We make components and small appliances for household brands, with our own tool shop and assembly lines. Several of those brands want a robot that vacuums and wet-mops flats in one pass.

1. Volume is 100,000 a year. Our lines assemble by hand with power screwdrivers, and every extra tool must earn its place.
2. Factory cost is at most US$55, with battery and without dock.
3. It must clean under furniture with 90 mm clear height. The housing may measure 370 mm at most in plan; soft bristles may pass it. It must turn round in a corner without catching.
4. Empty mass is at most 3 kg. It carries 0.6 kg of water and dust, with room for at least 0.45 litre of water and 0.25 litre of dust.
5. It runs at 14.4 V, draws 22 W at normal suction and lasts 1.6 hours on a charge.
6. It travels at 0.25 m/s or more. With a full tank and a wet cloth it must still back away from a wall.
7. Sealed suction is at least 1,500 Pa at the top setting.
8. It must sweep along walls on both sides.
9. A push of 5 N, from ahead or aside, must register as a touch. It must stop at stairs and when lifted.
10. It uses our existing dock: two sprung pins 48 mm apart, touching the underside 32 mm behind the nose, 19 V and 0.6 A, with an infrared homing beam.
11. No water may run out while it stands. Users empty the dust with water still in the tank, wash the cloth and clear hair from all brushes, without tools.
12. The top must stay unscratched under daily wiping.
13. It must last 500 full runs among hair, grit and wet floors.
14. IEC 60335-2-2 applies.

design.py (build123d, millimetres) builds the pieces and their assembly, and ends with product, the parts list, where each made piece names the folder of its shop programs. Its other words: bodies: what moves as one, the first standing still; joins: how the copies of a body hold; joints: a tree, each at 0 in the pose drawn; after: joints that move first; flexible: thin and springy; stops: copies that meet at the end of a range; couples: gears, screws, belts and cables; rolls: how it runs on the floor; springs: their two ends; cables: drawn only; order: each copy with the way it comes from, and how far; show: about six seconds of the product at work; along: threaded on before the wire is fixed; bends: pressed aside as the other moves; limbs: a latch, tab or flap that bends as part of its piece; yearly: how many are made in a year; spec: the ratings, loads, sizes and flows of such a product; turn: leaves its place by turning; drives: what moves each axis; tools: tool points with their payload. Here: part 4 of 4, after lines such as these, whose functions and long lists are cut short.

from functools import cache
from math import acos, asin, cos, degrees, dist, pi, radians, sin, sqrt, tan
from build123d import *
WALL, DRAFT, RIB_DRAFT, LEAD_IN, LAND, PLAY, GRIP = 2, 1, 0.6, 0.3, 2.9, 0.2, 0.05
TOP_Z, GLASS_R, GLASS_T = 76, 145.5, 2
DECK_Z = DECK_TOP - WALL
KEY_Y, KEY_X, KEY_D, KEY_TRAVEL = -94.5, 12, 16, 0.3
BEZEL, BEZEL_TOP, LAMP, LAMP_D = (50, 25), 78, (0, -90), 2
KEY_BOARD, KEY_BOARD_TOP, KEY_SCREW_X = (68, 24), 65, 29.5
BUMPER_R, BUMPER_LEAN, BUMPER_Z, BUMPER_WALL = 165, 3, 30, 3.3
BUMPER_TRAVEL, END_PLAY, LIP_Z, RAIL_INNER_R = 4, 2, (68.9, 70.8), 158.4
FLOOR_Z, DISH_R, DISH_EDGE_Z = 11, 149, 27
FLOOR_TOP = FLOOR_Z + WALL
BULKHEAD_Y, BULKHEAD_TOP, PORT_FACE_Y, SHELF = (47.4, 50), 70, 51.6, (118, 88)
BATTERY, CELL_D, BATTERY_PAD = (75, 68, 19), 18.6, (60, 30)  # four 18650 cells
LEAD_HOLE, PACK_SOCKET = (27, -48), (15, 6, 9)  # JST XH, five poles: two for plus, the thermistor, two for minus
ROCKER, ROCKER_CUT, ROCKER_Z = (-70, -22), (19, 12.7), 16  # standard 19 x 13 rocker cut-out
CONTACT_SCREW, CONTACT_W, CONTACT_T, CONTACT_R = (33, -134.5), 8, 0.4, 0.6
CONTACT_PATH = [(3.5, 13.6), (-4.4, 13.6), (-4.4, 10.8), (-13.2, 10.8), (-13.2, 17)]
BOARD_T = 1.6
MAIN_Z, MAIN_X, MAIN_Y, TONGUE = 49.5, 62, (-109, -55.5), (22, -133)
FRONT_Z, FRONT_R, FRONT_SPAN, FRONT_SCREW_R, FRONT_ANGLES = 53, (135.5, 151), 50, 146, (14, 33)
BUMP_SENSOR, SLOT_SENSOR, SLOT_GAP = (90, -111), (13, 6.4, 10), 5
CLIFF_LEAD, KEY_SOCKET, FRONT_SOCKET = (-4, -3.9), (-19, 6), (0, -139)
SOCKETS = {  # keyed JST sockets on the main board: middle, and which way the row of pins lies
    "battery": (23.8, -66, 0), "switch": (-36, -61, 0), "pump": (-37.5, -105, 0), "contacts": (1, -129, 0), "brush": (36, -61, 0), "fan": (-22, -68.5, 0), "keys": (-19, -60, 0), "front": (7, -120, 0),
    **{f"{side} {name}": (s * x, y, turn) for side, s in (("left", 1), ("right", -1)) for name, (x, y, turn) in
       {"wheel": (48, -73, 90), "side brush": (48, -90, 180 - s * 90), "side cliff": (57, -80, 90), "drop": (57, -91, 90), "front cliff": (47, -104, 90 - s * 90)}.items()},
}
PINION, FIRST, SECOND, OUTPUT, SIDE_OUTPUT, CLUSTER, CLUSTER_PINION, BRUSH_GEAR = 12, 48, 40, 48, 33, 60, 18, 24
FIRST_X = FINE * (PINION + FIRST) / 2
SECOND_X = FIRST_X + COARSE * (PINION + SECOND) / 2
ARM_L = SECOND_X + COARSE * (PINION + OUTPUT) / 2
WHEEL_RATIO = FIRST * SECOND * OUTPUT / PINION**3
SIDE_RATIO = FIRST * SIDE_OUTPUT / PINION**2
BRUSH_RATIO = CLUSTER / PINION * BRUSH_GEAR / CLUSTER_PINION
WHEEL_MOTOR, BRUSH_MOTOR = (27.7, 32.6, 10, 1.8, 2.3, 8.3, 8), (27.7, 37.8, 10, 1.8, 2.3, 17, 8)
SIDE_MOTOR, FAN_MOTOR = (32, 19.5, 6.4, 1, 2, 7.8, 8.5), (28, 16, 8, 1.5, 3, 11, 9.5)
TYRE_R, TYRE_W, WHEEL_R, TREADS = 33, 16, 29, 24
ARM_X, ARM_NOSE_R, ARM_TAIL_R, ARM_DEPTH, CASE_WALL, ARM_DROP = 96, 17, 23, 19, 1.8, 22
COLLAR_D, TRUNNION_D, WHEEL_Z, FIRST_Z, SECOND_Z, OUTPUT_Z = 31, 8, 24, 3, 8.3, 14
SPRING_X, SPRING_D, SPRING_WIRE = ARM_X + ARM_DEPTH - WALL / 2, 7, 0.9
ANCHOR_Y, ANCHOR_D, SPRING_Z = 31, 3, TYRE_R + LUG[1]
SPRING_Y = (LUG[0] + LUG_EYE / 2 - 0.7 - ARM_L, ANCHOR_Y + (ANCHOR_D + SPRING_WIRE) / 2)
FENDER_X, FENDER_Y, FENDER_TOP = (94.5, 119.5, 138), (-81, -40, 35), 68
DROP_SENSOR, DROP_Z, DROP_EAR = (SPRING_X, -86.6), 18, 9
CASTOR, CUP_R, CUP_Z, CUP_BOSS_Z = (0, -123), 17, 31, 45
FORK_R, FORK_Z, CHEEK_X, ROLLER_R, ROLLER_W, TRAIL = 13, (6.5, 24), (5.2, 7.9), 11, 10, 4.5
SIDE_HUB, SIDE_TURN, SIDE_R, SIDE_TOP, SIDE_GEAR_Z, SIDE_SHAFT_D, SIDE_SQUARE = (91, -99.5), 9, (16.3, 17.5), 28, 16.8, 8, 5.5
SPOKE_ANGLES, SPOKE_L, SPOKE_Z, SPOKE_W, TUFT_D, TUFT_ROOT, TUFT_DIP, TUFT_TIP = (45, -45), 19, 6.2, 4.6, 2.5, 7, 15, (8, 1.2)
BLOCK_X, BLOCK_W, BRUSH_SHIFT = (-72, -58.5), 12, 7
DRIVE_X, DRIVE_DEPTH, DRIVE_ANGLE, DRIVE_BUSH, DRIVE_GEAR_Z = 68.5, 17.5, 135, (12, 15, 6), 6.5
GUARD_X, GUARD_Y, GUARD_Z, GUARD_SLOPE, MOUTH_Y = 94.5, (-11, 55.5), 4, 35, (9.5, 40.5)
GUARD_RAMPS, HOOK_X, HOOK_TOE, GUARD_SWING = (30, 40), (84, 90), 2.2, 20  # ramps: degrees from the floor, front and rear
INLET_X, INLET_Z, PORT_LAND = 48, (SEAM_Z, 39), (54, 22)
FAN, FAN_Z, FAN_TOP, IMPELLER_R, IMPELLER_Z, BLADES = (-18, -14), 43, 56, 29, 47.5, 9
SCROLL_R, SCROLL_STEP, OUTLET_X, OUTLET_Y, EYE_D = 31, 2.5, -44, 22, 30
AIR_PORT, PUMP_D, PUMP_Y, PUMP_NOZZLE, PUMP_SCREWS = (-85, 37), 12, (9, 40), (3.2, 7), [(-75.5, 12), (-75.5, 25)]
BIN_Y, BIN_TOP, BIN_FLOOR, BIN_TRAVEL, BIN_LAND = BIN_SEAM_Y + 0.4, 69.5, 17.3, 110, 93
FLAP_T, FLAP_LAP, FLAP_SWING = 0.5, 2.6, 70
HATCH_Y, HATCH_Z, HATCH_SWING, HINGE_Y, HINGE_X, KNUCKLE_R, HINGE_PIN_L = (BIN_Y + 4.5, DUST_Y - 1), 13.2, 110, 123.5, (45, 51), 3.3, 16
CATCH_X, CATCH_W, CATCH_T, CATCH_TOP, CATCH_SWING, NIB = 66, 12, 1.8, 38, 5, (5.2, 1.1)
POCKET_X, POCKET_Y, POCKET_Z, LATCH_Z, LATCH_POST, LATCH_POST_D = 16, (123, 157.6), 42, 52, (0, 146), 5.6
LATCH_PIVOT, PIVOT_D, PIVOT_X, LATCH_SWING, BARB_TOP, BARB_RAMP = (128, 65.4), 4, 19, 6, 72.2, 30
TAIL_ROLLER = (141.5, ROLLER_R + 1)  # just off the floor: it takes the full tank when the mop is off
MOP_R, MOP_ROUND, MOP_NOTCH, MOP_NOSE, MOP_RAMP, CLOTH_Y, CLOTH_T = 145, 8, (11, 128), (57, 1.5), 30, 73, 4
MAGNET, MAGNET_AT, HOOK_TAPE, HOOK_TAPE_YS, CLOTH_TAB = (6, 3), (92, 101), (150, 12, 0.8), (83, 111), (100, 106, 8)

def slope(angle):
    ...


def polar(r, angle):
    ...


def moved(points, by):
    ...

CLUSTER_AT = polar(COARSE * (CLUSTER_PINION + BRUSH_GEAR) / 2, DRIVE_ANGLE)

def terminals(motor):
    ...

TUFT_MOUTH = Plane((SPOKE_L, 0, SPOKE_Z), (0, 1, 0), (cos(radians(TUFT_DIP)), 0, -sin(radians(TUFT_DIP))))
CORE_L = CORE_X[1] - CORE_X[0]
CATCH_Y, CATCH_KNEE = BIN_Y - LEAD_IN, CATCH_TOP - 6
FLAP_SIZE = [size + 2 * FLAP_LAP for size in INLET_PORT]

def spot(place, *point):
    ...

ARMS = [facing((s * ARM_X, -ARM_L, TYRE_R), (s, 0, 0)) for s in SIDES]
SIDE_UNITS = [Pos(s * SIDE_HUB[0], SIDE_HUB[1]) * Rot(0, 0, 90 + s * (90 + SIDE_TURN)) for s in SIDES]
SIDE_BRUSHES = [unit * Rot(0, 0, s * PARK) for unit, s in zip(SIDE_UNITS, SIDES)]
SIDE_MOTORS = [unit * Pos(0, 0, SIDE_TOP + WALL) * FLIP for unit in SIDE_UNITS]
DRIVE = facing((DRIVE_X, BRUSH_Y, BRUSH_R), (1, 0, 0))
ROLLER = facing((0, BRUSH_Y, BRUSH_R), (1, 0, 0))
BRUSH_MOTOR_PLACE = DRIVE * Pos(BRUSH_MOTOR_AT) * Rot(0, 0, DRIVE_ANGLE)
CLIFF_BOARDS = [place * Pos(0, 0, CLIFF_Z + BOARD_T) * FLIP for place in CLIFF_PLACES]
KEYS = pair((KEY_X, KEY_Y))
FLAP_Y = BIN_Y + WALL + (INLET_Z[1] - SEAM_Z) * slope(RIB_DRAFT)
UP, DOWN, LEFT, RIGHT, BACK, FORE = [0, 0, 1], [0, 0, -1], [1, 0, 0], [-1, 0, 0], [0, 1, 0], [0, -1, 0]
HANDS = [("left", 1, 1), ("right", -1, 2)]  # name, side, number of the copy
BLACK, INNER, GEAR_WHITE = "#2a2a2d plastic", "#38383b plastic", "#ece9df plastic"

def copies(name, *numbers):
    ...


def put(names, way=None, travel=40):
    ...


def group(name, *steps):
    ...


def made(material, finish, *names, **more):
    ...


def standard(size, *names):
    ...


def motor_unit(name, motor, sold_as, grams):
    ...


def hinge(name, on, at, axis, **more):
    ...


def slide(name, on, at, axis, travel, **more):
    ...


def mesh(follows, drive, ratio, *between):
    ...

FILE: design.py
def lead(socket, d, colour, height, *corners, pin=0, ends_on="frame"):
    """A core that rises from its socket to a height and runs through its corners, in bends of over three diameters."""
    x, y, turn = SOCKETS[socket]
    x, y = moved([polar(pin, turn)], (x, y))[0]
    points = [Vector(x, y, MAIN_Z + BOARD_T), Vector(x, y, height), *(Vector(*c, height) if len(c) == 2 else Vector(*c) for c in corners)]
    ways = [(b - a).normalized() for a, b in zip(points, points[1:])]
    through = [["frame", list(points[0]), list(ways[0])]]
    for corner, before, after in zip(points[1:], ways, ways[1:]):
        back = 3.3 * d * slope(before.get_angle(after) / 2)
        through += [["frame", list(corner - before * back), list(before)], ["frame", list(corner + after * back), list(after)]]
    return {"d": d, "finish": f"{colour} plastic", "through": through + [[ends_on, list(points[-1]), list(ways[-1])]]}


def drop_on(point):
    return [tuple(point[:2]), tuple(point)]


def cores(*colours, pitch=2):
    """Each core of a plug: its colour, and its pin's place along the row."""
    return [(colour, pitch * (k - (len(colours) - 1) / 2)) for k, colour in enumerate(colours)]


SENSOR_CORES, PAD_PITCH, BUNDLE = cores("black", "yellow", "red"), 3.6, 0.6  # cores run closer together than their pins


def side_leads(side, s, n):
    motor_top = (s * (ARM_X - WHEEL_MOTOR[1] + 3), TYRE_R + WHEEL_MOTOR[0] / 2 - 0.2)  # the cores run on to the encoder board at the motor's tail
    for colour, pin in cores("red", "black", "grey", "orange", "yellow", "green"):
        yield lead(f"{side} wheel", 1.1, colour, 63, *drop_on((motor_top[0], BUNDLE * pin - ARM_L, motor_top[1])), pin=pin, ends_on=f"{side} arm")
    for (colour, pin), tab, height in zip(cores("red", "black"), terminals(SIDE_MOTOR)[::-s], (66, 67.3)):  # the right motor's cores cross, so that it turns the other way
        yield lead(f"{side} side brush", 1.2, colour, height, *drop_on(spot(SIDE_MOTORS[n - 1], *tab)), pin=pin)
    for colour, pin in SENSOR_CORES:
        front, aside = (spot(CLIFF_BOARDS[k], CLIFF_LEAD[0] + pin / 2 * PAD_PITCH, CLIFF_LEAD[1], 0) for k in (n - 1, n + 1))
        x, y, _ = Vector(front[:2]).normalized() * (FRONT_R[0] - 2)
        past = s * (FENDER_X[1] + 6 - BUNDLE * pin)
        yield lead(f"{side} front cliff", 1, colour, 62.5, (x, y), (x, y, FRONT_Z - 6), front, pin=pin)
        yield lead(f"{side} side cliff", 1, colour, 64.5, (past, FENDER_Y[0] + 3 + BUNDLE * pin), (past, aside[1]), aside, pin=pin)
        yield lead(f"{side} drop", 1, colour, 62.5, *drop_on((s * (DROP_SENSOR[0] - 4.5), DROP_SENSOR[1] + BUNDLE * pin, DROP_Z + SLOT_SENSOR[2])), pin=pin)
    clear, (leg, top) = (s * (TONGUE[0] + 3), TONGUE[1] + 2.5), CONTACT_PATH[-1]
    yield lead("contacts", 1.2, "red" if s > 0 else "black", 63.2, clear, (*clear, CUP_Z), (s * (CONTACT_SCREW[0] + leg), CONTACT_SCREW[1], top), pin=1.25 * s)


def battery_lead(colour, pin):
    """Its loop lets the pack come out of its bay, to be unplugged."""
    bight, (x, y) = (48 + pin, -26), LEAD_HOLE
    return lead("battery", 1.6, colour, 66.5, bight, (*bight, 50), (x + pin, y, 50), (x + pin, y, FLOOR_TOP + BATTERY[2] + PACK_SOCKET[2]), pin=pin)


def keys_lead(colour, pin):
    """Its fold lets the top shell be lifted, to be unplugged."""
    x, fold, high, low = KEY_SOCKET[0] + pin, -41, DECK_Z - 1.8, KEY_BOARD_TOP + 1
    return lead("keys", 1, colour, 63, (x, fold), (x, fold, high), (x, -72, high), (x, -80, low), (x, KEY_Y + KEY_SOCKET[1], low), pin=pin)


def fan_lead(colour, pin):
    x, edge, z = SOCKETS["fan"][0] + BUNDLE * pin, MAIN_Y[1] + 3, FAN_Z - 4.5
    return lead("fan", 1.1, colour, 62.8, (x, edge), (x, edge, z), (FAN[0] + BUNDLE * pin, FAN[1] - FAN_MOTOR[0] / 2, z), pin=pin)


def switch_lead(colour, pin):
    """Two cores go to each tab of the switch."""
    tab, core = (3.5, pin - 2.5) if pin > 0 else (-3.5, pin + 2.5)
    return lead("switch", 1.6, colour, 66.5, (ROCKER[0] + 18 + 0.8 * pin, ROCKER[1] - 7 + 0.6 * pin), *drop_on((ROCKER[0] + tab, ROCKER[1] + 0.7 * core, ROCKER_Z + 17)), pin=pin)


def pump_lead(colour, pin):
    x, z = AIR_PORT[0] + 2 * pin, AIR_PORT[1]
    return lead("pump", 1, colour, 68.5, (-76 + pin, -46), (x, PUMP_Y[0] - 6), (x, PUMP_Y[0] - 6, z), (x, PUMP_Y[0], z), pin=pin)


def wheel_steps(side, s, n):
    out, two = [s, 0, 0], (2 * n - 1, 2 * n)
    return [
        group(f"{side} axle", put(f"Axle-{n}"), put(f"Output gear-{n}", out)),
        group(f"{side} cover", put(f"Arm cover-{n}"), put(f"Axle bush-{2 * n}", [-s, 0, 0])),
        group(f"{side} wheel", put(f"Wheel-{n}"), {"put": [f"Tyre-{n}"], "from": [-s, 0, 0], "travel": 20}),
        group(f"{side} arm", put(f"{side.title()} arm-1"), put([f"Wheel motor-{n}", f"Wheel rotor-{n}"], [-s, 0, 0]), put(copies("Motor screw", *two), out), put(f"Pinion-{n}", out),
              put([*copies("Cluster pin", *two), f"Axle bush-{2 * n - 1}"], out), put(f"First gear-{n}", out), put(f"Second gear-{n}", out), put(f"@{side} axle", out),
              put(f"@{side} cover", out), put(copies("Arm screw", *range(4 * n - 3, 4 * n + 1)), out), put(f"@{side} wheel", out)),
        put(f"@{side} arm", UP, 90), put(f"Arm spring-{n}", UP), put(f"{side.title()} fender-1", UP, 80), put(copies("Fender screw", *two), UP, 70),
    ]


def side_steps(side, s, n):
    return [
        group(f"{side} side motor", put(f"Side cover-{n}"), put([f"Side motor-{n}", f"Side rotor-{n}"], UP), put(copies("Motor screw", 2 * n + 3, 2 * n + 4), DOWN), put(f"Side pinion-{n}", DOWN)),
        group(f"{side} side unit", put(f"Side case-{n}"), put(f"Short pin-{n}", UP), put(f"Side gear-{n}", UP), put(f"First gear-{n + 2}", UP), put(f"@{side} side motor", UP)),
        put(f"@{side} side unit", UP, 80), put(copies("Side case screw", *range(3 * n - 2, 3 * n + 1)), UP, 70),
    ]


def hub_steps(side, s, n):
    ways = [(SIDE_BRUSHES[n - 1] * Rot(0, 0, angle) * TUFT_MOUTH.location).z_axis.direction for angle in SPOKE_ANGLES]
    tufts = [put(f"Bristle tuft-{k}", list(way)) for k, way in enumerate(ways, 2 * n - 1)]
    return [group(f"{side} side brush", put(f"Side hub-{n}"), *tufts), put(f"@{side} side brush", DOWN), put(f"Hub screw-{n}", DOWN)]


def each_side(build):
    return [item for hand in HANDS for item in build(*hand)]


WHEEL_RPM, SIDE_RPM, BRUSH_RPM, FAN_RPM = 4800, 2000, 8000, 18000  # motors under load
CASSETTE_OUT, MOP_OFF = {"latch": LATCH_SWING, "cassette": BIN_TRAVEL}, 90

product = {
    "name": "Robot vacuum and mop",
    "yearly": 100000,
    "pieces": {
        **made("ABS", BLACK, "Chassis", "Top shell", "Bumper", "Left rail", "Right rail", "Battery door", "Bin shell", "Bin base", "Bin hatch", "Bin lid", "Latch", "Latch cover", "Eye hood"),
        # Bezel, keys and the rim of top shell and bumper get a clear hard coat; it is not drawn
        **made("ABS", "#18181b plastic", "Bezel", "Key"),
        **made("ABS", INNER, "Left arm", "Right arm", "Arm cover", "Left fender", "Right fender", "Wheel", "Side cover", "Brush case", "Brush cover",
               "Fan housing", "Fan cover", "Duct lid", "Roller core", "Idle cap"),
        **made("ABS", "#6f7378 plastic", "Brush guard", "Mop plate"),
        **made("PP", BLACK, "Side hub"),
        **made("PC", "#323238 plastic", "Bumper window"),
        **made("PC", "clear", "Light pipe"),
        **made("acetal (POM)", GEAR_WHITE, "Pinion", "Side pinion", "Second gear", "Side gear", "Brush gear", "Bearing block"),
        **made("acetal (POM)", INNER, "Castor fork"),
        **made("PA6", "#d9d2b8 plastic", "First gear", "Output gear", "Brush cluster", "Drive cap", "Castor roller"),
        **made("PA6", INNER, "Side case"),
        **made("PA6-GF30", INNER, "Impeller"),
        **made("TPE", "black rubber", "Tyre"),
        **made("rubber EPDM", "black rubber", "Bumper strip", "Roller blade", "Squeegee"),
        **made("rubber EPDM", "black rubber", "Inlet flap", flexible=True),
        **made("silicone", "grey rubber", "Filler plug", "Air coupling"),
        **made("foam", "black foam", "Inlet gasket", "Outlet gasket", "Well seal", "Hatch gasket", "Battery pad", "Glass tape"),
        **made("felt", "white felt", "Wick"),
        **made("felt", "#8fa9c4 felt", "Mop cloth"),
        **made("cold-heading steel C10C", "nickel", "Axle", "Castor stem", "Castor pin", "Long pin"),
        **made("spring steel", "steel", "Arm spring"),
        **made("stainless steel 304", "stainless steel", "Latch spring"),
        **made("stainless spring steel 301", "stainless steel", "Leaf spring", flexible=True),
        **made("brass C260", "nickel", "Charging contact"),
        **made("FR4", "green", "Main board", "Front board", "Key board", "Cliff board"),
        "Glass top": {"bought": "toughened glass disc 291 x 2 with a cut-out for the keys, printed black on the back", "material": "glass", "finish": "#2b2c36 paint", "grams": 328},
        # The motors' shafts are knurled under the pinions and the impeller; they are drawn plain
        **motor_unit("Wheel", WHEEL_MOTOR, "DC motor RS-360 12 V 4 W with Hall encoder and knurled shaft", (42, 18)),
        **motor_unit("Side", SIDE_MOTOR, "DC motor RF-500 12 V 0.8 W with knurled shaft", (32, 13)),
        **motor_unit("Brush", BRUSH_MOTOR, "DC motor RS-385 14.4 V 8 W with knurled shaft", (48, 22)),
        **motor_unit("Fan", FAN_MOTOR, "brushless motor 2816 14.4 V 18 W with driver, ball bearings and knurled shaft", (28, 14)),
        "Battery": {"bought": "lithium-ion battery pack 4 x 18650, 14.4 V 3500 mAh, with protection board, thermistor and socket", "finish": "#2f6fc0 plastic", "grams": 207},
        "Power switch": {"bought": "SWITCH rocker"},
        **{name: {"bought": "tact switch 6 x 6 x 8", "finish": "black plastic", "grams": 0.15} for name in ("Key switch", "Key plunger")},
        "Bump sensor": {"bought": "slotted optical sensor ITR9608", "finish": "black plastic", "grams": 0.7},
        "Drop sensor": {"bought": "slotted optical sensor with screw ear and lead, 3.3 V", "finish": "black plastic", "grams": 1},
        "Filter": {"bought": "pleated HEPA filter 105 x 42 x 12", "material": "paper", "finish": "white plastic", "grams": 14},
        "Mesh filter": {"bought": "washable nylon mesh pre-filter in a frame 109.4 x 46.4 x 2", "material": "PA6", "finish": "#c9ccd1 plastic", "grams": 3},
        "Air pump": {"bought": "micro diaphragm air pump 12 V 0.6 W with screw ears", "finish": "white plastic", "grams": 12},
        "Air valve": {"bought": "silicone check valve 6 mm, opens at 3 kPa", "material": "silicone", "finish": "grey rubber", "grams": 0.3},
        "Hook tape": {"bought": "self-adhesive hook tape 150 x 12", "material": "PA6", "finish": "white plastic", "grams": 0.6},
        "Bristle tuft": {"bought": "nylon bristle tuft 2.5 x 66", "material": "PA6", "finish": "black plastic", "grams": 0.3, "flexible": True},
        "Bristle strip": {"bought": "nylon strip brush 14 x 119", "material": "PA6", "finish": "#c9ccd1 plastic", "grams": 2.5},
        "Axle bush": {"bought": "sintered bronze bush 6 x 10 x 6", "material": "sintered bronze", "finish": "bronze", "grams": 2},
        "Brush bush": {"bought": "sintered bronze bush 12 x 15 x 6", "material": "sintered bronze", "finish": "bronze", "grams": 2.5},
        **standard("TAPPING 2.2x6.5", "Key board screw", "Leaf screw", "Sensor screw", "Hub screw", "Main board screw", "Front board screw", "Cliff screw", "Contact screw", "Pump screw", "Latch screw"),
        **standard("TAPPING 2.2x9.5", "Rail screw", "Arm screw", "Brush cover screw"),
        **standard("TAPPING 2.9x9.5", "Shell screw", "Fender screw", "Brush case screw", "Door screw"),
        **standard("TAPPING 2.9x13", "Side case screw", "Fan screw"),
        **standard("ISO7045 M2.5x5", "Motor screw"),  # bought with a locking patch on the thread
        **standard("ISO2338 3x16", "Short pin", "Hinge pin"), **standard("ISO2338 3x18", "Cluster pin"),
        **standard("ORING 4x1", "Grip ring"), **standard("MAGNET 6x3", "Mop magnet"),
    },
    "bodies": {
        "frame": ["Chassis-1"],
        "bumper": ["Bumper-1", "Bumper window-1", "Bumper strip-1", "Left rail-1", "Right rail-1", *copies("Rail screw", *range(1, 7))],
        **dict(each_side(lambda side, s, n: [
            (f"{side} arm", [f"{side.title()} arm-1", f"Arm cover-{n}", f"Wheel motor-{n}", *copies("Arm screw", *range(4 * n - 3, 4 * n + 1)),
                             *(c for name in ("Motor screw", "Cluster pin", "Axle bush") for c in copies(name, 2 * n - 1, 2 * n))]),
            (f"{side} wheel", [f"Wheel-{n}", f"Tyre-{n}", f"Axle-{n}", f"Output gear-{n}"]),
            (f"{side} second gear", [f"Second gear-{n}"]),
            (f"{side} first gear", [f"First gear-{n}"]),
            (f"{side} wheel rotor", [f"Wheel rotor-{n}", f"Pinion-{n}"]),
            (f"{side} side brush", [f"Side gear-{n}", f"Side hub-{n}", f"Hub screw-{n}", *copies("Bristle tuft", 2 * n - 1, 2 * n)]),
            (f"{side} side cluster", [f"First gear-{n + 2}"]),
            (f"{side} side rotor", [f"Side rotor-{n}", f"Side pinion-{n}"]),
            (f"{side} key", [f"Key-{n}", f"Key plunger-{n}"]),
        ])),
        "castor": ["Castor fork-1", "Castor stem-1", "Grip ring-1", "Castor pin-1"],
        "castor roller": ["Castor roller-1"],
        "main brush": ["Roller core-1", *copies("Roller blade", 1, 2), *copies("Bristle strip", 1, 2), "Drive cap-1", "Idle cap-1", "Long pin-1", "Brush gear-1"],
        "brush cluster": ["Brush cluster-1"],
        "brush rotor": ["Brush rotor-1", "Pinion-3"],
        "fan": ["Fan rotor-1", "Impeller-1"],
        "cassette": ["Bin shell-1", "Bin base-1", "Bin lid-1", "Filter-1", "Mesh filter-1", "Inlet flap-1", "Air valve-1", "Filler plug-1", "Latch spring-1", "Latch cover-1", "Castor pin-2",
                     *(c for name in ("Well seal", "Latch screw", "Wick", "Hinge pin", "Mop magnet") for c in copies(name, 1, 2))],
        "latch": ["Latch-1"],
        "hatch": ["Bin hatch-1", "Hatch gasket-1"],
        "tail roller": ["Castor roller-2"],
        "mop": ["Mop plate-1", *copies("Mop magnet", 3, 4), *copies("Hook tape", 1, 2)],
        "cloth": ["Mop cloth-1"],
    },
    "joins": [
        ["Glass tape-1", "Top shell-1", "glue"], ["Glass top-1", "Glass tape-1", "glue"], ["Bezel-1", "Glass top-1", "glue"], ["Light pipe-1", "Bezel-1", "glue"],
        ["Bumper window-1", "Bumper-1", "glue"], ["Bumper strip-1", "Bumper-1", "glue"], ["Power switch-1", "Chassis-1", "snap"],
        *each_side(lambda side, s, n: [
            [f"Key-{n}", f"Key plunger-{n}", "rests"], [f"Key switch-{n}", "Key board-1", "solder"], [f"Bump sensor-{n}", "Front board-1", "solder"],
            [f"Pinion-{n}", f"Wheel rotor-{n}", "press"], [f"Output gear-{n}", f"Axle-{n}", "press"], [f"Wheel-{n}", f"Axle-{n}", "press"], [f"Tyre-{n}", f"Wheel-{n}", "overmould"],
            *([c, f"{side.title()} arm-1", "press"] for c in (*copies("Cluster pin", 2 * n - 1, 2 * n), f"Axle bush-{2 * n - 1}")), [f"Axle bush-{2 * n}", f"Arm cover-{n}", "press"],
            [f"Side pinion-{n}", f"Side rotor-{n}", "press"], [f"Short pin-{n}", f"Side case-{n}", "press"],
            *([c, f"Side hub-{n}", "press"] for c in copies("Bristle tuft", 2 * n - 1, 2 * n)),  # punched in with a wire anchor
            [f"Wick-{n}", "Bin base-1", "press"], [f"Hinge pin-{n}", "Bin base-1", "press"], [f"Hook tape-{n}", "Mop plate-1", "glue"],
            [f"Mop magnet-{n}", "Bin base-1", "glue"], [f"Mop magnet-{n + 2}", "Mop plate-1", "glue"], *([c, "Front board-1", "glue"] for c in copies("Eye hood", 2 * n - 1, 2 * n)),
        ]),
        ["Castor stem-1", "Castor fork-1", "press"], ["Castor pin-1", "Castor fork-1", "press"], ["Castor pin-2", "Bin base-1", "press"],
        ["Pinion-3", "Brush rotor-1", "press"], ["Cluster pin-5", "Brush case-1", "press"], ["Brush bush-1", "Brush case-1", "press"],
        ["Drive cap-1", "Roller core-1", "press"], ["Idle cap-1", "Roller core-1", "press"], ["Long pin-1", "Idle cap-1", "press"], ["Squeegee-1", "Brush guard-1", "glue"], ["Brush guard-1", "Chassis-1", "snap"],
        ["Impeller-1", "Fan rotor-1", "press"], ["Duct lid-1", "Fan cover-1", "weld"],
        ["Inlet gasket-1", "Chassis-1", "glue"], ["Outlet gasket-1", "Chassis-1", "glue"], ["Outlet gasket-2", "Fan cover-1", "glue"],
        ["Bin shell-1", "Bin base-1", "weld"], ["Filler plug-1", "Bin shell-1", "press"], ["Battery pad-1", "Chassis-1", "glue"],
        ["Well seal-1", "Filter-1", "glue"], ["Well seal-2", "Bin lid-1", "glue"], *([c, "Bin shell-1", "press"] for c in copies("Well seal", 1, 2)),
        ["Hatch gasket-1", "Bin hatch-1", "glue"], ["Inlet flap-1", "Bin shell-1", "glue"], ["Air valve-1", "Bin shell-1", "press"], ["Air coupling-1", "Chassis-1", "press"], ["Air coupling-1", "Air pump-1", "press"],
    ],
    "joints": [
        slide("bumper", "frame", (0, -BUMPER_R, LIP_Z[0]), BACK, BUMPER_TRAVEL),  # struck off centre, it also rocks on its keys and trips one sensor only
        *each_side(lambda side, s, n: [
            hinge(f"{side} arm", "frame", spot(ARMS[n - 1], 0, 0, ARM_DEPTH / 2), RIGHT, range=[0, ARM_DROP], lifted=True),
            hinge(f"{side} wheel", f"{side} arm", spot(ARMS[n - 1], ARM_L, 0, WHEEL_Z + TYRE_W / 2), LEFT),
            hinge(f"{side} second gear", f"{side} arm", spot(ARMS[n - 1], SECOND_X, 0, SECOND_Z), LEFT),
            hinge(f"{side} first gear", f"{side} arm", spot(ARMS[n - 1], FIRST_X, 0, FIRST_Z), LEFT),
            hinge(f"{side} wheel rotor", f"{side} arm", spot(ARMS[n - 1], 0, 0, 0), LEFT),
            hinge(f"{side} side brush", "frame", spot(SIDE_UNITS[n - 1], 0, 0, FLOOR_TOP), [0, 0, -s]),
            hinge(f"{side} side cluster", "frame", spot(SIDE_UNITS[n - 1], FIRST_X, 0, SIDE_GEAR_Z), [0, 0, -s]),
            hinge(f"{side} side rotor", "frame", spot(SIDE_MOTORS[n - 1], 0, 0, 0), [0, 0, -s]),
            slide(f"{side} key", "frame", (*KEYS[n - 1], TOP_Z), DOWN, KEY_TRAVEL, holds_by=[f"Key switch-{n}", f"Key plunger-{n}"]),  # the switch's own spring lifts the key
        ]),
        hinge("castor", "frame", (*CASTOR, CUP_Z), UP),  # greased, as all gears and their pins are
        hinge("castor roller", "castor", (0, CASTOR[1] + TRAIL, ROLLER_R), LEFT),
        hinge("main brush", "frame", spot(ROLLER, 0, 0, 0), LEFT),
        hinge("brush cluster", "frame", spot(DRIVE, *CLUSTER_AT, DRIVE_GEAR_Z), LEFT),
        hinge("brush rotor", "frame", spot(BRUSH_MOTOR_PLACE, 0, 0, 0), LEFT),
        hinge("fan", "frame", (*FAN, FAN_Z), UP),
        slide("cassette", "frame", (0, BIN_Y, HATCH_Z), BACK, BIN_TRAVEL, comes_out=True, after={"latch": LATCH_SWING}, holds_by=["Latch-1", "Top shell-1"]),
        hinge("latch", "cassette", (0, *LATCH_PIVOT), RIGHT, range=[0, LATCH_SWING]),
        hinge("hatch", "cassette", (0, HINGE_Y, HATCH_Z), LEFT, range=[0, HATCH_SWING], lifted=True, holds_by=["Bin hatch-1", "Bin base-1"],
              after={**CASSETTE_OUT, "mop": MOP_OFF, "left catch": CATCH_SWING, "right catch": CATCH_SWING}),
        hinge("tail roller", "cassette", (0, *TAIL_ROLLER), LEFT),
        slide("mop", "cassette", (0, MAGNET_AT[1], FLOOR_Z), DOWN, MOP_OFF, comes_out=True, lifted=True, holds_by=["Mop magnet-1", "Mop magnet-3"]),
        slide("cloth", "mop", (0, MAGNET_AT[1], CLOTH_T), DOWN, 20, comes_out=True, lifted=True, holds_by=["Hook tape-1", "Mop cloth-1"]),
    ],
    "limbs": [
        *each_side(lambda side, s, n: [{"name": f"{side} catch", "of": "Bin hatch-1", "box": [[s * CATCH_X - CATCH_W, BIN_Y - 5, HATCH_Z + WALL + 1], [s * CATCH_X + CATCH_W, BIN_Y, CATCH_TOP + 1]],
                                        "at": [s * CATCH_X, CATCH_Y - CATCH_T / 2, HATCH_Z + WALL], "axis": LEFT, "range": [0, CATCH_SWING], "after": CASSETTE_OUT}]),
        {"name": "flap", "of": "Inlet flap-1", "box": [[-FLAP_SIZE[0], FLAP_LAP - FLAP_SIZE[1] / 2, -1], [FLAP_SIZE[0], FLAP_SIZE[1], 1]],
         "at": [0, FLAP_Y + FLAP_T / 2, INLET_Z[1]], "axis": LEFT, "range": [0, FLAP_SWING]},
    ],
    "stops": [
        {"joint": "bumper", "at": 0, "between": ["Bumper-1", "Chassis-1"]}, {"joint": "bumper", "at": BUMPER_TRAVEL, "between": ["Bumper-1", "Chassis-1"]},
        *each_side(lambda side, s, n: [
            *({"joint": f"{side} arm", "at": at, "between": [f"{side.title()} arm-1", f"{side.title()} fender-1"]} for at in (0, ARM_DROP)),
            {"joint": f"{side} key", "at": KEY_TRAVEL, "between": [f"Key plunger-{n}", f"Key switch-{n}"]},
        ]),
        {"joint": "latch", "at": 0, "between": ["Latch-1", "Latch cover-1"]}, {"joint": "latch", "at": LATCH_SWING, "between": ["Latch-1", "Bin shell-1"]},
        {"joint": "hatch", "at": HATCH_SWING, "between": ["Bin hatch-1", "Bin base-1"]},
    ],
    "couples": [
        *each_side(lambda side, s, n: [
            mesh(f"{side} second gear", f"{side} wheel", OUTPUT / PINION, f"Second gear-{n}", f"Output gear-{n}"),
            mesh(f"{side} first gear", f"{side} second gear", SECOND / PINION, f"First gear-{n}", f"Second gear-{n}"),
            mesh(f"{side} wheel rotor", f"{side} first gear", FIRST / PINION, f"Pinion-{n}", f"First gear-{n}"),
            mesh(f"{side} side cluster", f"{side} side brush", SIDE_OUTPUT / PINION, f"First gear-{n + 2}", f"Side gear-{n}"),
            mesh(f"{side} side rotor", f"{side} side cluster", FIRST / PINION, f"Side pinion-{n}", f"First gear-{n + 2}"),
        ]),
        mesh("brush cluster", "main brush", BRUSH_GEAR / CLUSTER_PINION, "Brush cluster-1", "Brush gear-1"),
        mesh("brush rotor", "brush cluster", CLUSTER / PINION, "Pinion-3", "Brush cluster-1"),
    ],
    # Rated and stall torque of the motors in mN m: wheel 8 and 26 (at the drivers' limit of 1.5 A), side brush 3.5 and 12, main brush 9 and 34; each gear stage passes on 90%.
    "drives": [
        *each_side(lambda side, s, n: [
            {"joint": f"{side} wheel", "by": [f"Wheel motor-{n}", f"Wheel rotor-{n}"], "rated": 0.3, "peak": 1.0, "speed": round(6 * WHEEL_RPM / WHEEL_RATIO), "brake": False},
            {"joint": f"{side} side brush", "by": [f"Side motor-{n}", f"Side rotor-{n}"], "rated": 0.03, "peak": 0.1, "speed": round(6 * SIDE_RPM / SIDE_RATIO), "brake": False},
        ]),
        {"joint": "main brush", "by": ["Brush motor-1", "Brush rotor-1"], "rated": 0.048, "peak": 0.18, "speed": round(6 * BRUSH_RPM / BRUSH_RATIO), "brake": False},
        {"joint": "fan", "by": ["Fan motor-1", "Fan rotor-1"], "rated": 0.007, "peak": 0.02, "speed": 6 * FAN_RPM, "brake": False},
    ],
    "tools": [{"on": "Bin base-1", "at": [0, 105, 38], "payload_kg": 0.6}],  # half a litre of water, and dust
    "rolls": {"along": FORE, "wheels": [["left wheel", "Tyre-1"], ["right wheel", "Tyre-2"], ["castor roller", "Castor roller-1"]]},
    "springs": [
        *each_side(lambda side, s, n: [{"copy": f"Arm spring-{n}", "from": [f"{side} arm", [s * SPRING_X, SPRING_Y[0], SPRING_Z]], "to": ["frame", [s * SPRING_X, SPRING_Y[1], SPRING_Z]]}]),
        {"copy": "Latch spring-1", "from": ["cassette", [*LATCH_POST, POCKET_Z]], "to": ["latch", [*LATCH_POST, LATCH_Z]]},
    ],
    "bends": [["Leaf spring-1", "Bumper-1"]],
    # Rails: VBAT, 14.4 V and 5 A at most, from the battery through the power switch and fuse F1; the switch cuts every drive, and the pack charges only with it on.
    #   +3V3, 1 A, from the step-down converter U2. VDOCK, 19 V and 0.6 A, from the two contacts through the charge switch Q3 and its shunt.
    #   SENSORS, 3.3 V and 0.15 A, from +3V3 through Q6: off while the robot sleeps or its pack is flat. Battery and switch have two 3 A contacts and cores for each pole.
    # Wheel motors (0.5 A, 1.5 A at most) and their encoders: H-bridges U3 and U4, the "wheel" leads. Side motors (0.1 A each, 0.5 A stalled): Q1 with a shunt, the "side brush" leads.
    # Brush motor (0.8 A, 2.5 A stalled): Q2 with a shunt, the "brush" leads. Fan (1.3 A, its own driver): VBAT, speed and tacho, the "fan" lead. Air pump (0.05 A): VBAT and Q5, the "pump" lead.
    # Cliff sensors: Q7 pulses their emitters, U1 reads each lit and dark. Drop sensors: inputs of U1. Each has its lead.
    # Wall, dock and bump sensors: the "front" ribbon. Keys and lamp: the "keys" lead. There are no brakes.
    "cables": [
        *(battery_lead(*core) for core in cores("red", "red", "white", "black", "black", pitch=2.5)),
        *(switch_lead(*core) for core in cores(*["red"] * 4, pitch=2.5)),
        *(pump_lead(*core) for core in cores("red", "black")),
        *(lead("brush", 1.6, colour, 66.5, *drop_on(spot(BRUSH_MOTOR_PLACE, x, y, z + 1)), pin=pin) for (colour, pin), (x, y, z) in zip(cores("red", "black", pitch=2.5), terminals(BRUSH_MOTOR))),
        *(fan_lead(*core) for core in cores("red", "black", "blue", "yellow")),
        *(keys_lead(*core) for core in cores("red", "grey", "grey", "grey", "black")),
        *(lead("front", 1, colour, 65, *drop_on((FRONT_SOCKET[0] + pin, FRONT_SOCKET[1], FRONT_Z + BOARD_T)), pin=pin) for colour, pin in cores("black", *["grey"] * 5, "red", *["grey"] * 4, "black")),
        *each_side(side_leads),
    ],
    "order": [
        put("Chassis-1"),
        put([*copies("Drop sensor", 1, 2), *copies("Cliff board", 1, 2, 3, 4), "Leaf spring-1"], UP, 70),
        put([*copies("Sensor screw", 1, 2), *copies("Cliff screw", 1, 2, 3, 4), *copies("Leaf screw", 1, 2)], UP, 70),
        put(["Power switch-1", "Battery pad-1", *copies("Charging contact", 1, 2)], DOWN), put(copies("Contact screw", 1, 2), DOWN),
        put("Air coupling-1", BACK, 60), {"put": ["Air pump-1"], "path": [[0, -PUMP_NOZZLE[1], 0], [0, 0, 50]]}, put(copies("Pump screw", 1, 2), UP),
        *each_side(wheel_steps),
        *each_side(side_steps),
        group("brush drive", put("Brush case-1"), put(["Brush motor-1", "Brush rotor-1"], RIGHT), put(copies("Motor screw", 9, 10), LEFT), put(["Brush bush-1", "Cluster pin-5", "Pinion-3"], LEFT),
              put("Brush gear-1", LEFT), put("Brush cluster-1", LEFT), put("Brush cover-1", LEFT), put(copies("Brush cover screw", 1, 2, 3), LEFT)),
        put("@brush drive", UP, 80), put(copies("Brush case screw", 1, 2), UP, 70),
        group("duct", put("Fan cover-1"), put("Duct lid-1", UP), put("Outlet gasket-2", BACK)),
        group("fan", put("Fan housing-1"), put(["Fan motor-1", "Fan rotor-1"], DOWN), put(copies("Motor screw", 11, 12), UP), put("Impeller-1", UP)),
        put("@fan", UP, 60), put("@duct", UP), put(copies("Fan screw", 1, 2, 3), UP),
        put(["Inlet gasket-1", "Outlet gasket-1"], BACK, 60),
        group("front board", put("Front board-1"), put([*copies("Bump sensor", 1, 2), *copies("Eye hood", 1, 2, 3, 4)], UP)),
        put("Main board-1", UP), put("@front board", UP), put([*copies("Main board screw", 1, 2, 3, 4, 5), *copies("Front board screw", 1, 2, 3, 4)], UP),
        group("bumper", put("Bumper-1"), put(["Bumper window-1", "Bumper strip-1"], FORE, 180)),
        put("@bumper", UP, 60), put("Left rail-1", DOWN), put("Right rail-1", DOWN), put(copies("Rail screw", *range(1, 7)), DOWN),
        group("filter", put("Filter-1"), put("Well seal-1", UP)), group("lid", put("Bin lid-1"), put("Well seal-2", UP)),
        group("bin shell", put("Bin shell-1"), {"put": ["Inlet flap-1"], "path": [[0, 5, 0], [0, 0, -30]]}, put("Air valve-1", FORE)),
        group("hatch", put("Bin hatch-1"), put("Hatch gasket-1", UP)),
        group("cassette", put("Bin base-1"), put("@bin shell", UP), put("Mesh filter-1", UP), put("@filter", UP), put("@lid", UP), put(["Filler plug-1", "Latch spring-1"], UP), put("Latch-1", UP),
              put("Latch cover-1", UP), put(copies("Latch screw", 1, 2), UP), put([*copies("Wick", 1, 2), *copies("Mop magnet", 1, 2), "Castor roller-2"], DOWN), put("Castor pin-2", LEFT, 17),
              put("@hatch", DOWN), put("Hinge pin-1", LEFT, 20), put("Hinge pin-2", RIGHT, 20)),
        put("@cassette", BACK, BIN_TRAVEL),
        group("key board", put("Key board-1"), *(put([f"Key switch-{n}", f"Key plunger-{n}"], UP) for n in (1, 2))),
        group("bezel", put("Bezel-1"), put("Light pipe-1", DOWN)),
        group("top", put("Top shell-1"), put("Glass tape-1", UP), put("Glass top-1", UP), put("@bezel", UP), put(copies("Key", 1, 2), DOWN), put("@key board", DOWN), put(copies("Key board screw", 1, 2), DOWN)),
        put("@top", UP, 70), put(copies("Shell screw", *range(1, 7)), DOWN, 70),
        put("Battery-1", DOWN), put("Battery door-1", DOWN), put(copies("Door screw", 1, 2), DOWN),
        group("roller", put("Roller core-1"), put([*copies("Roller blade", 1, 2), *copies("Bristle strip", 1, 2)], LEFT, CORE_L + 5), put("Drive cap-1", LEFT), put("Idle cap-1", RIGHT),
              put("Bearing block-1", RIGHT), put("Long pin-1", RIGHT)),
        {"put": ["@roller"], "path": [[-BRUSH_SHIFT, 0, 0], [0, 0, -50]]},
        group("guard", put("Brush guard-1"), put("Squeegee-1", DOWN)),
        {"put": ["@guard"], "turn": {"at": [0, GUARD_Y[1] + 0.1, FLOOR_Z], "axis": LEFT, "angle": GUARD_SWING}, "from": [0, *polar(1, 180 + GUARD_SWING)], "travel": 60},
        group("castor", put("Castor fork-1"), put("Castor stem-1", DOWN), put("Grip ring-1", UP), put("Castor roller-1", DOWN), put("Castor pin-1", LEFT)),
        put("@castor", DOWN, 50),
        group("mop", put("Mop plate-1"), put(copies("Mop magnet", 3, 4), UP), put(copies("Hook tape", 1, 2), DOWN), put("Mop cloth-1", DOWN)),
        put("@mop", DOWN),
        *each_side(hub_steps),
    ],
    "show": [
        {"move": {"left key": KEY_TRAVEL}, "seconds": 0.3},
        {"move": {"left key": 0}, "light": True, "seconds": 0.2},
        {"move": {"roll": 350, "left side brush": 1440, "right side brush": 1440, "main brush": 2880, "fan": 5760}, "seconds": 2.5, "steady": True},
        {"move": {"bumper": BUMPER_TRAVEL}, "seconds": 0.3},
        {"move": {"roll": 150, "bumper": 0, "castor": 180, "left side brush": 2160, "right side brush": 2160, "main brush": 4320, "fan": 8640}, "seconds": 1.2},
        {"move": {"latch": LATCH_SWING}, "seconds": 0.3},
        {"move": {"cassette": 80}, "seconds": 0.8},
        {"move": {"cassette": 0}, "seconds": 0.7},
        {"move": {"latch": 0}, "seconds": 0.2},
    ],
    "spec": {
        "size": [332, 329, BEZEL_TOP],
        "grams": 2500,
        "volts": 14.4, "watts": 22, "run_hours": 1.6,  # at normal suction; 45 W with every motor at its rating
        "flows": [{"of": "air", "in": [0, BULKHEAD_Y[0] - 3, sum(INLET_Z) / 2], "out": [FAN[0] + OUTLET_X + 3, FAN[1] + OUTLET_Y + 9, FAN_Z + 7], "bore": 6, "open": {"flap": FLAP_SWING}}],
    },
}
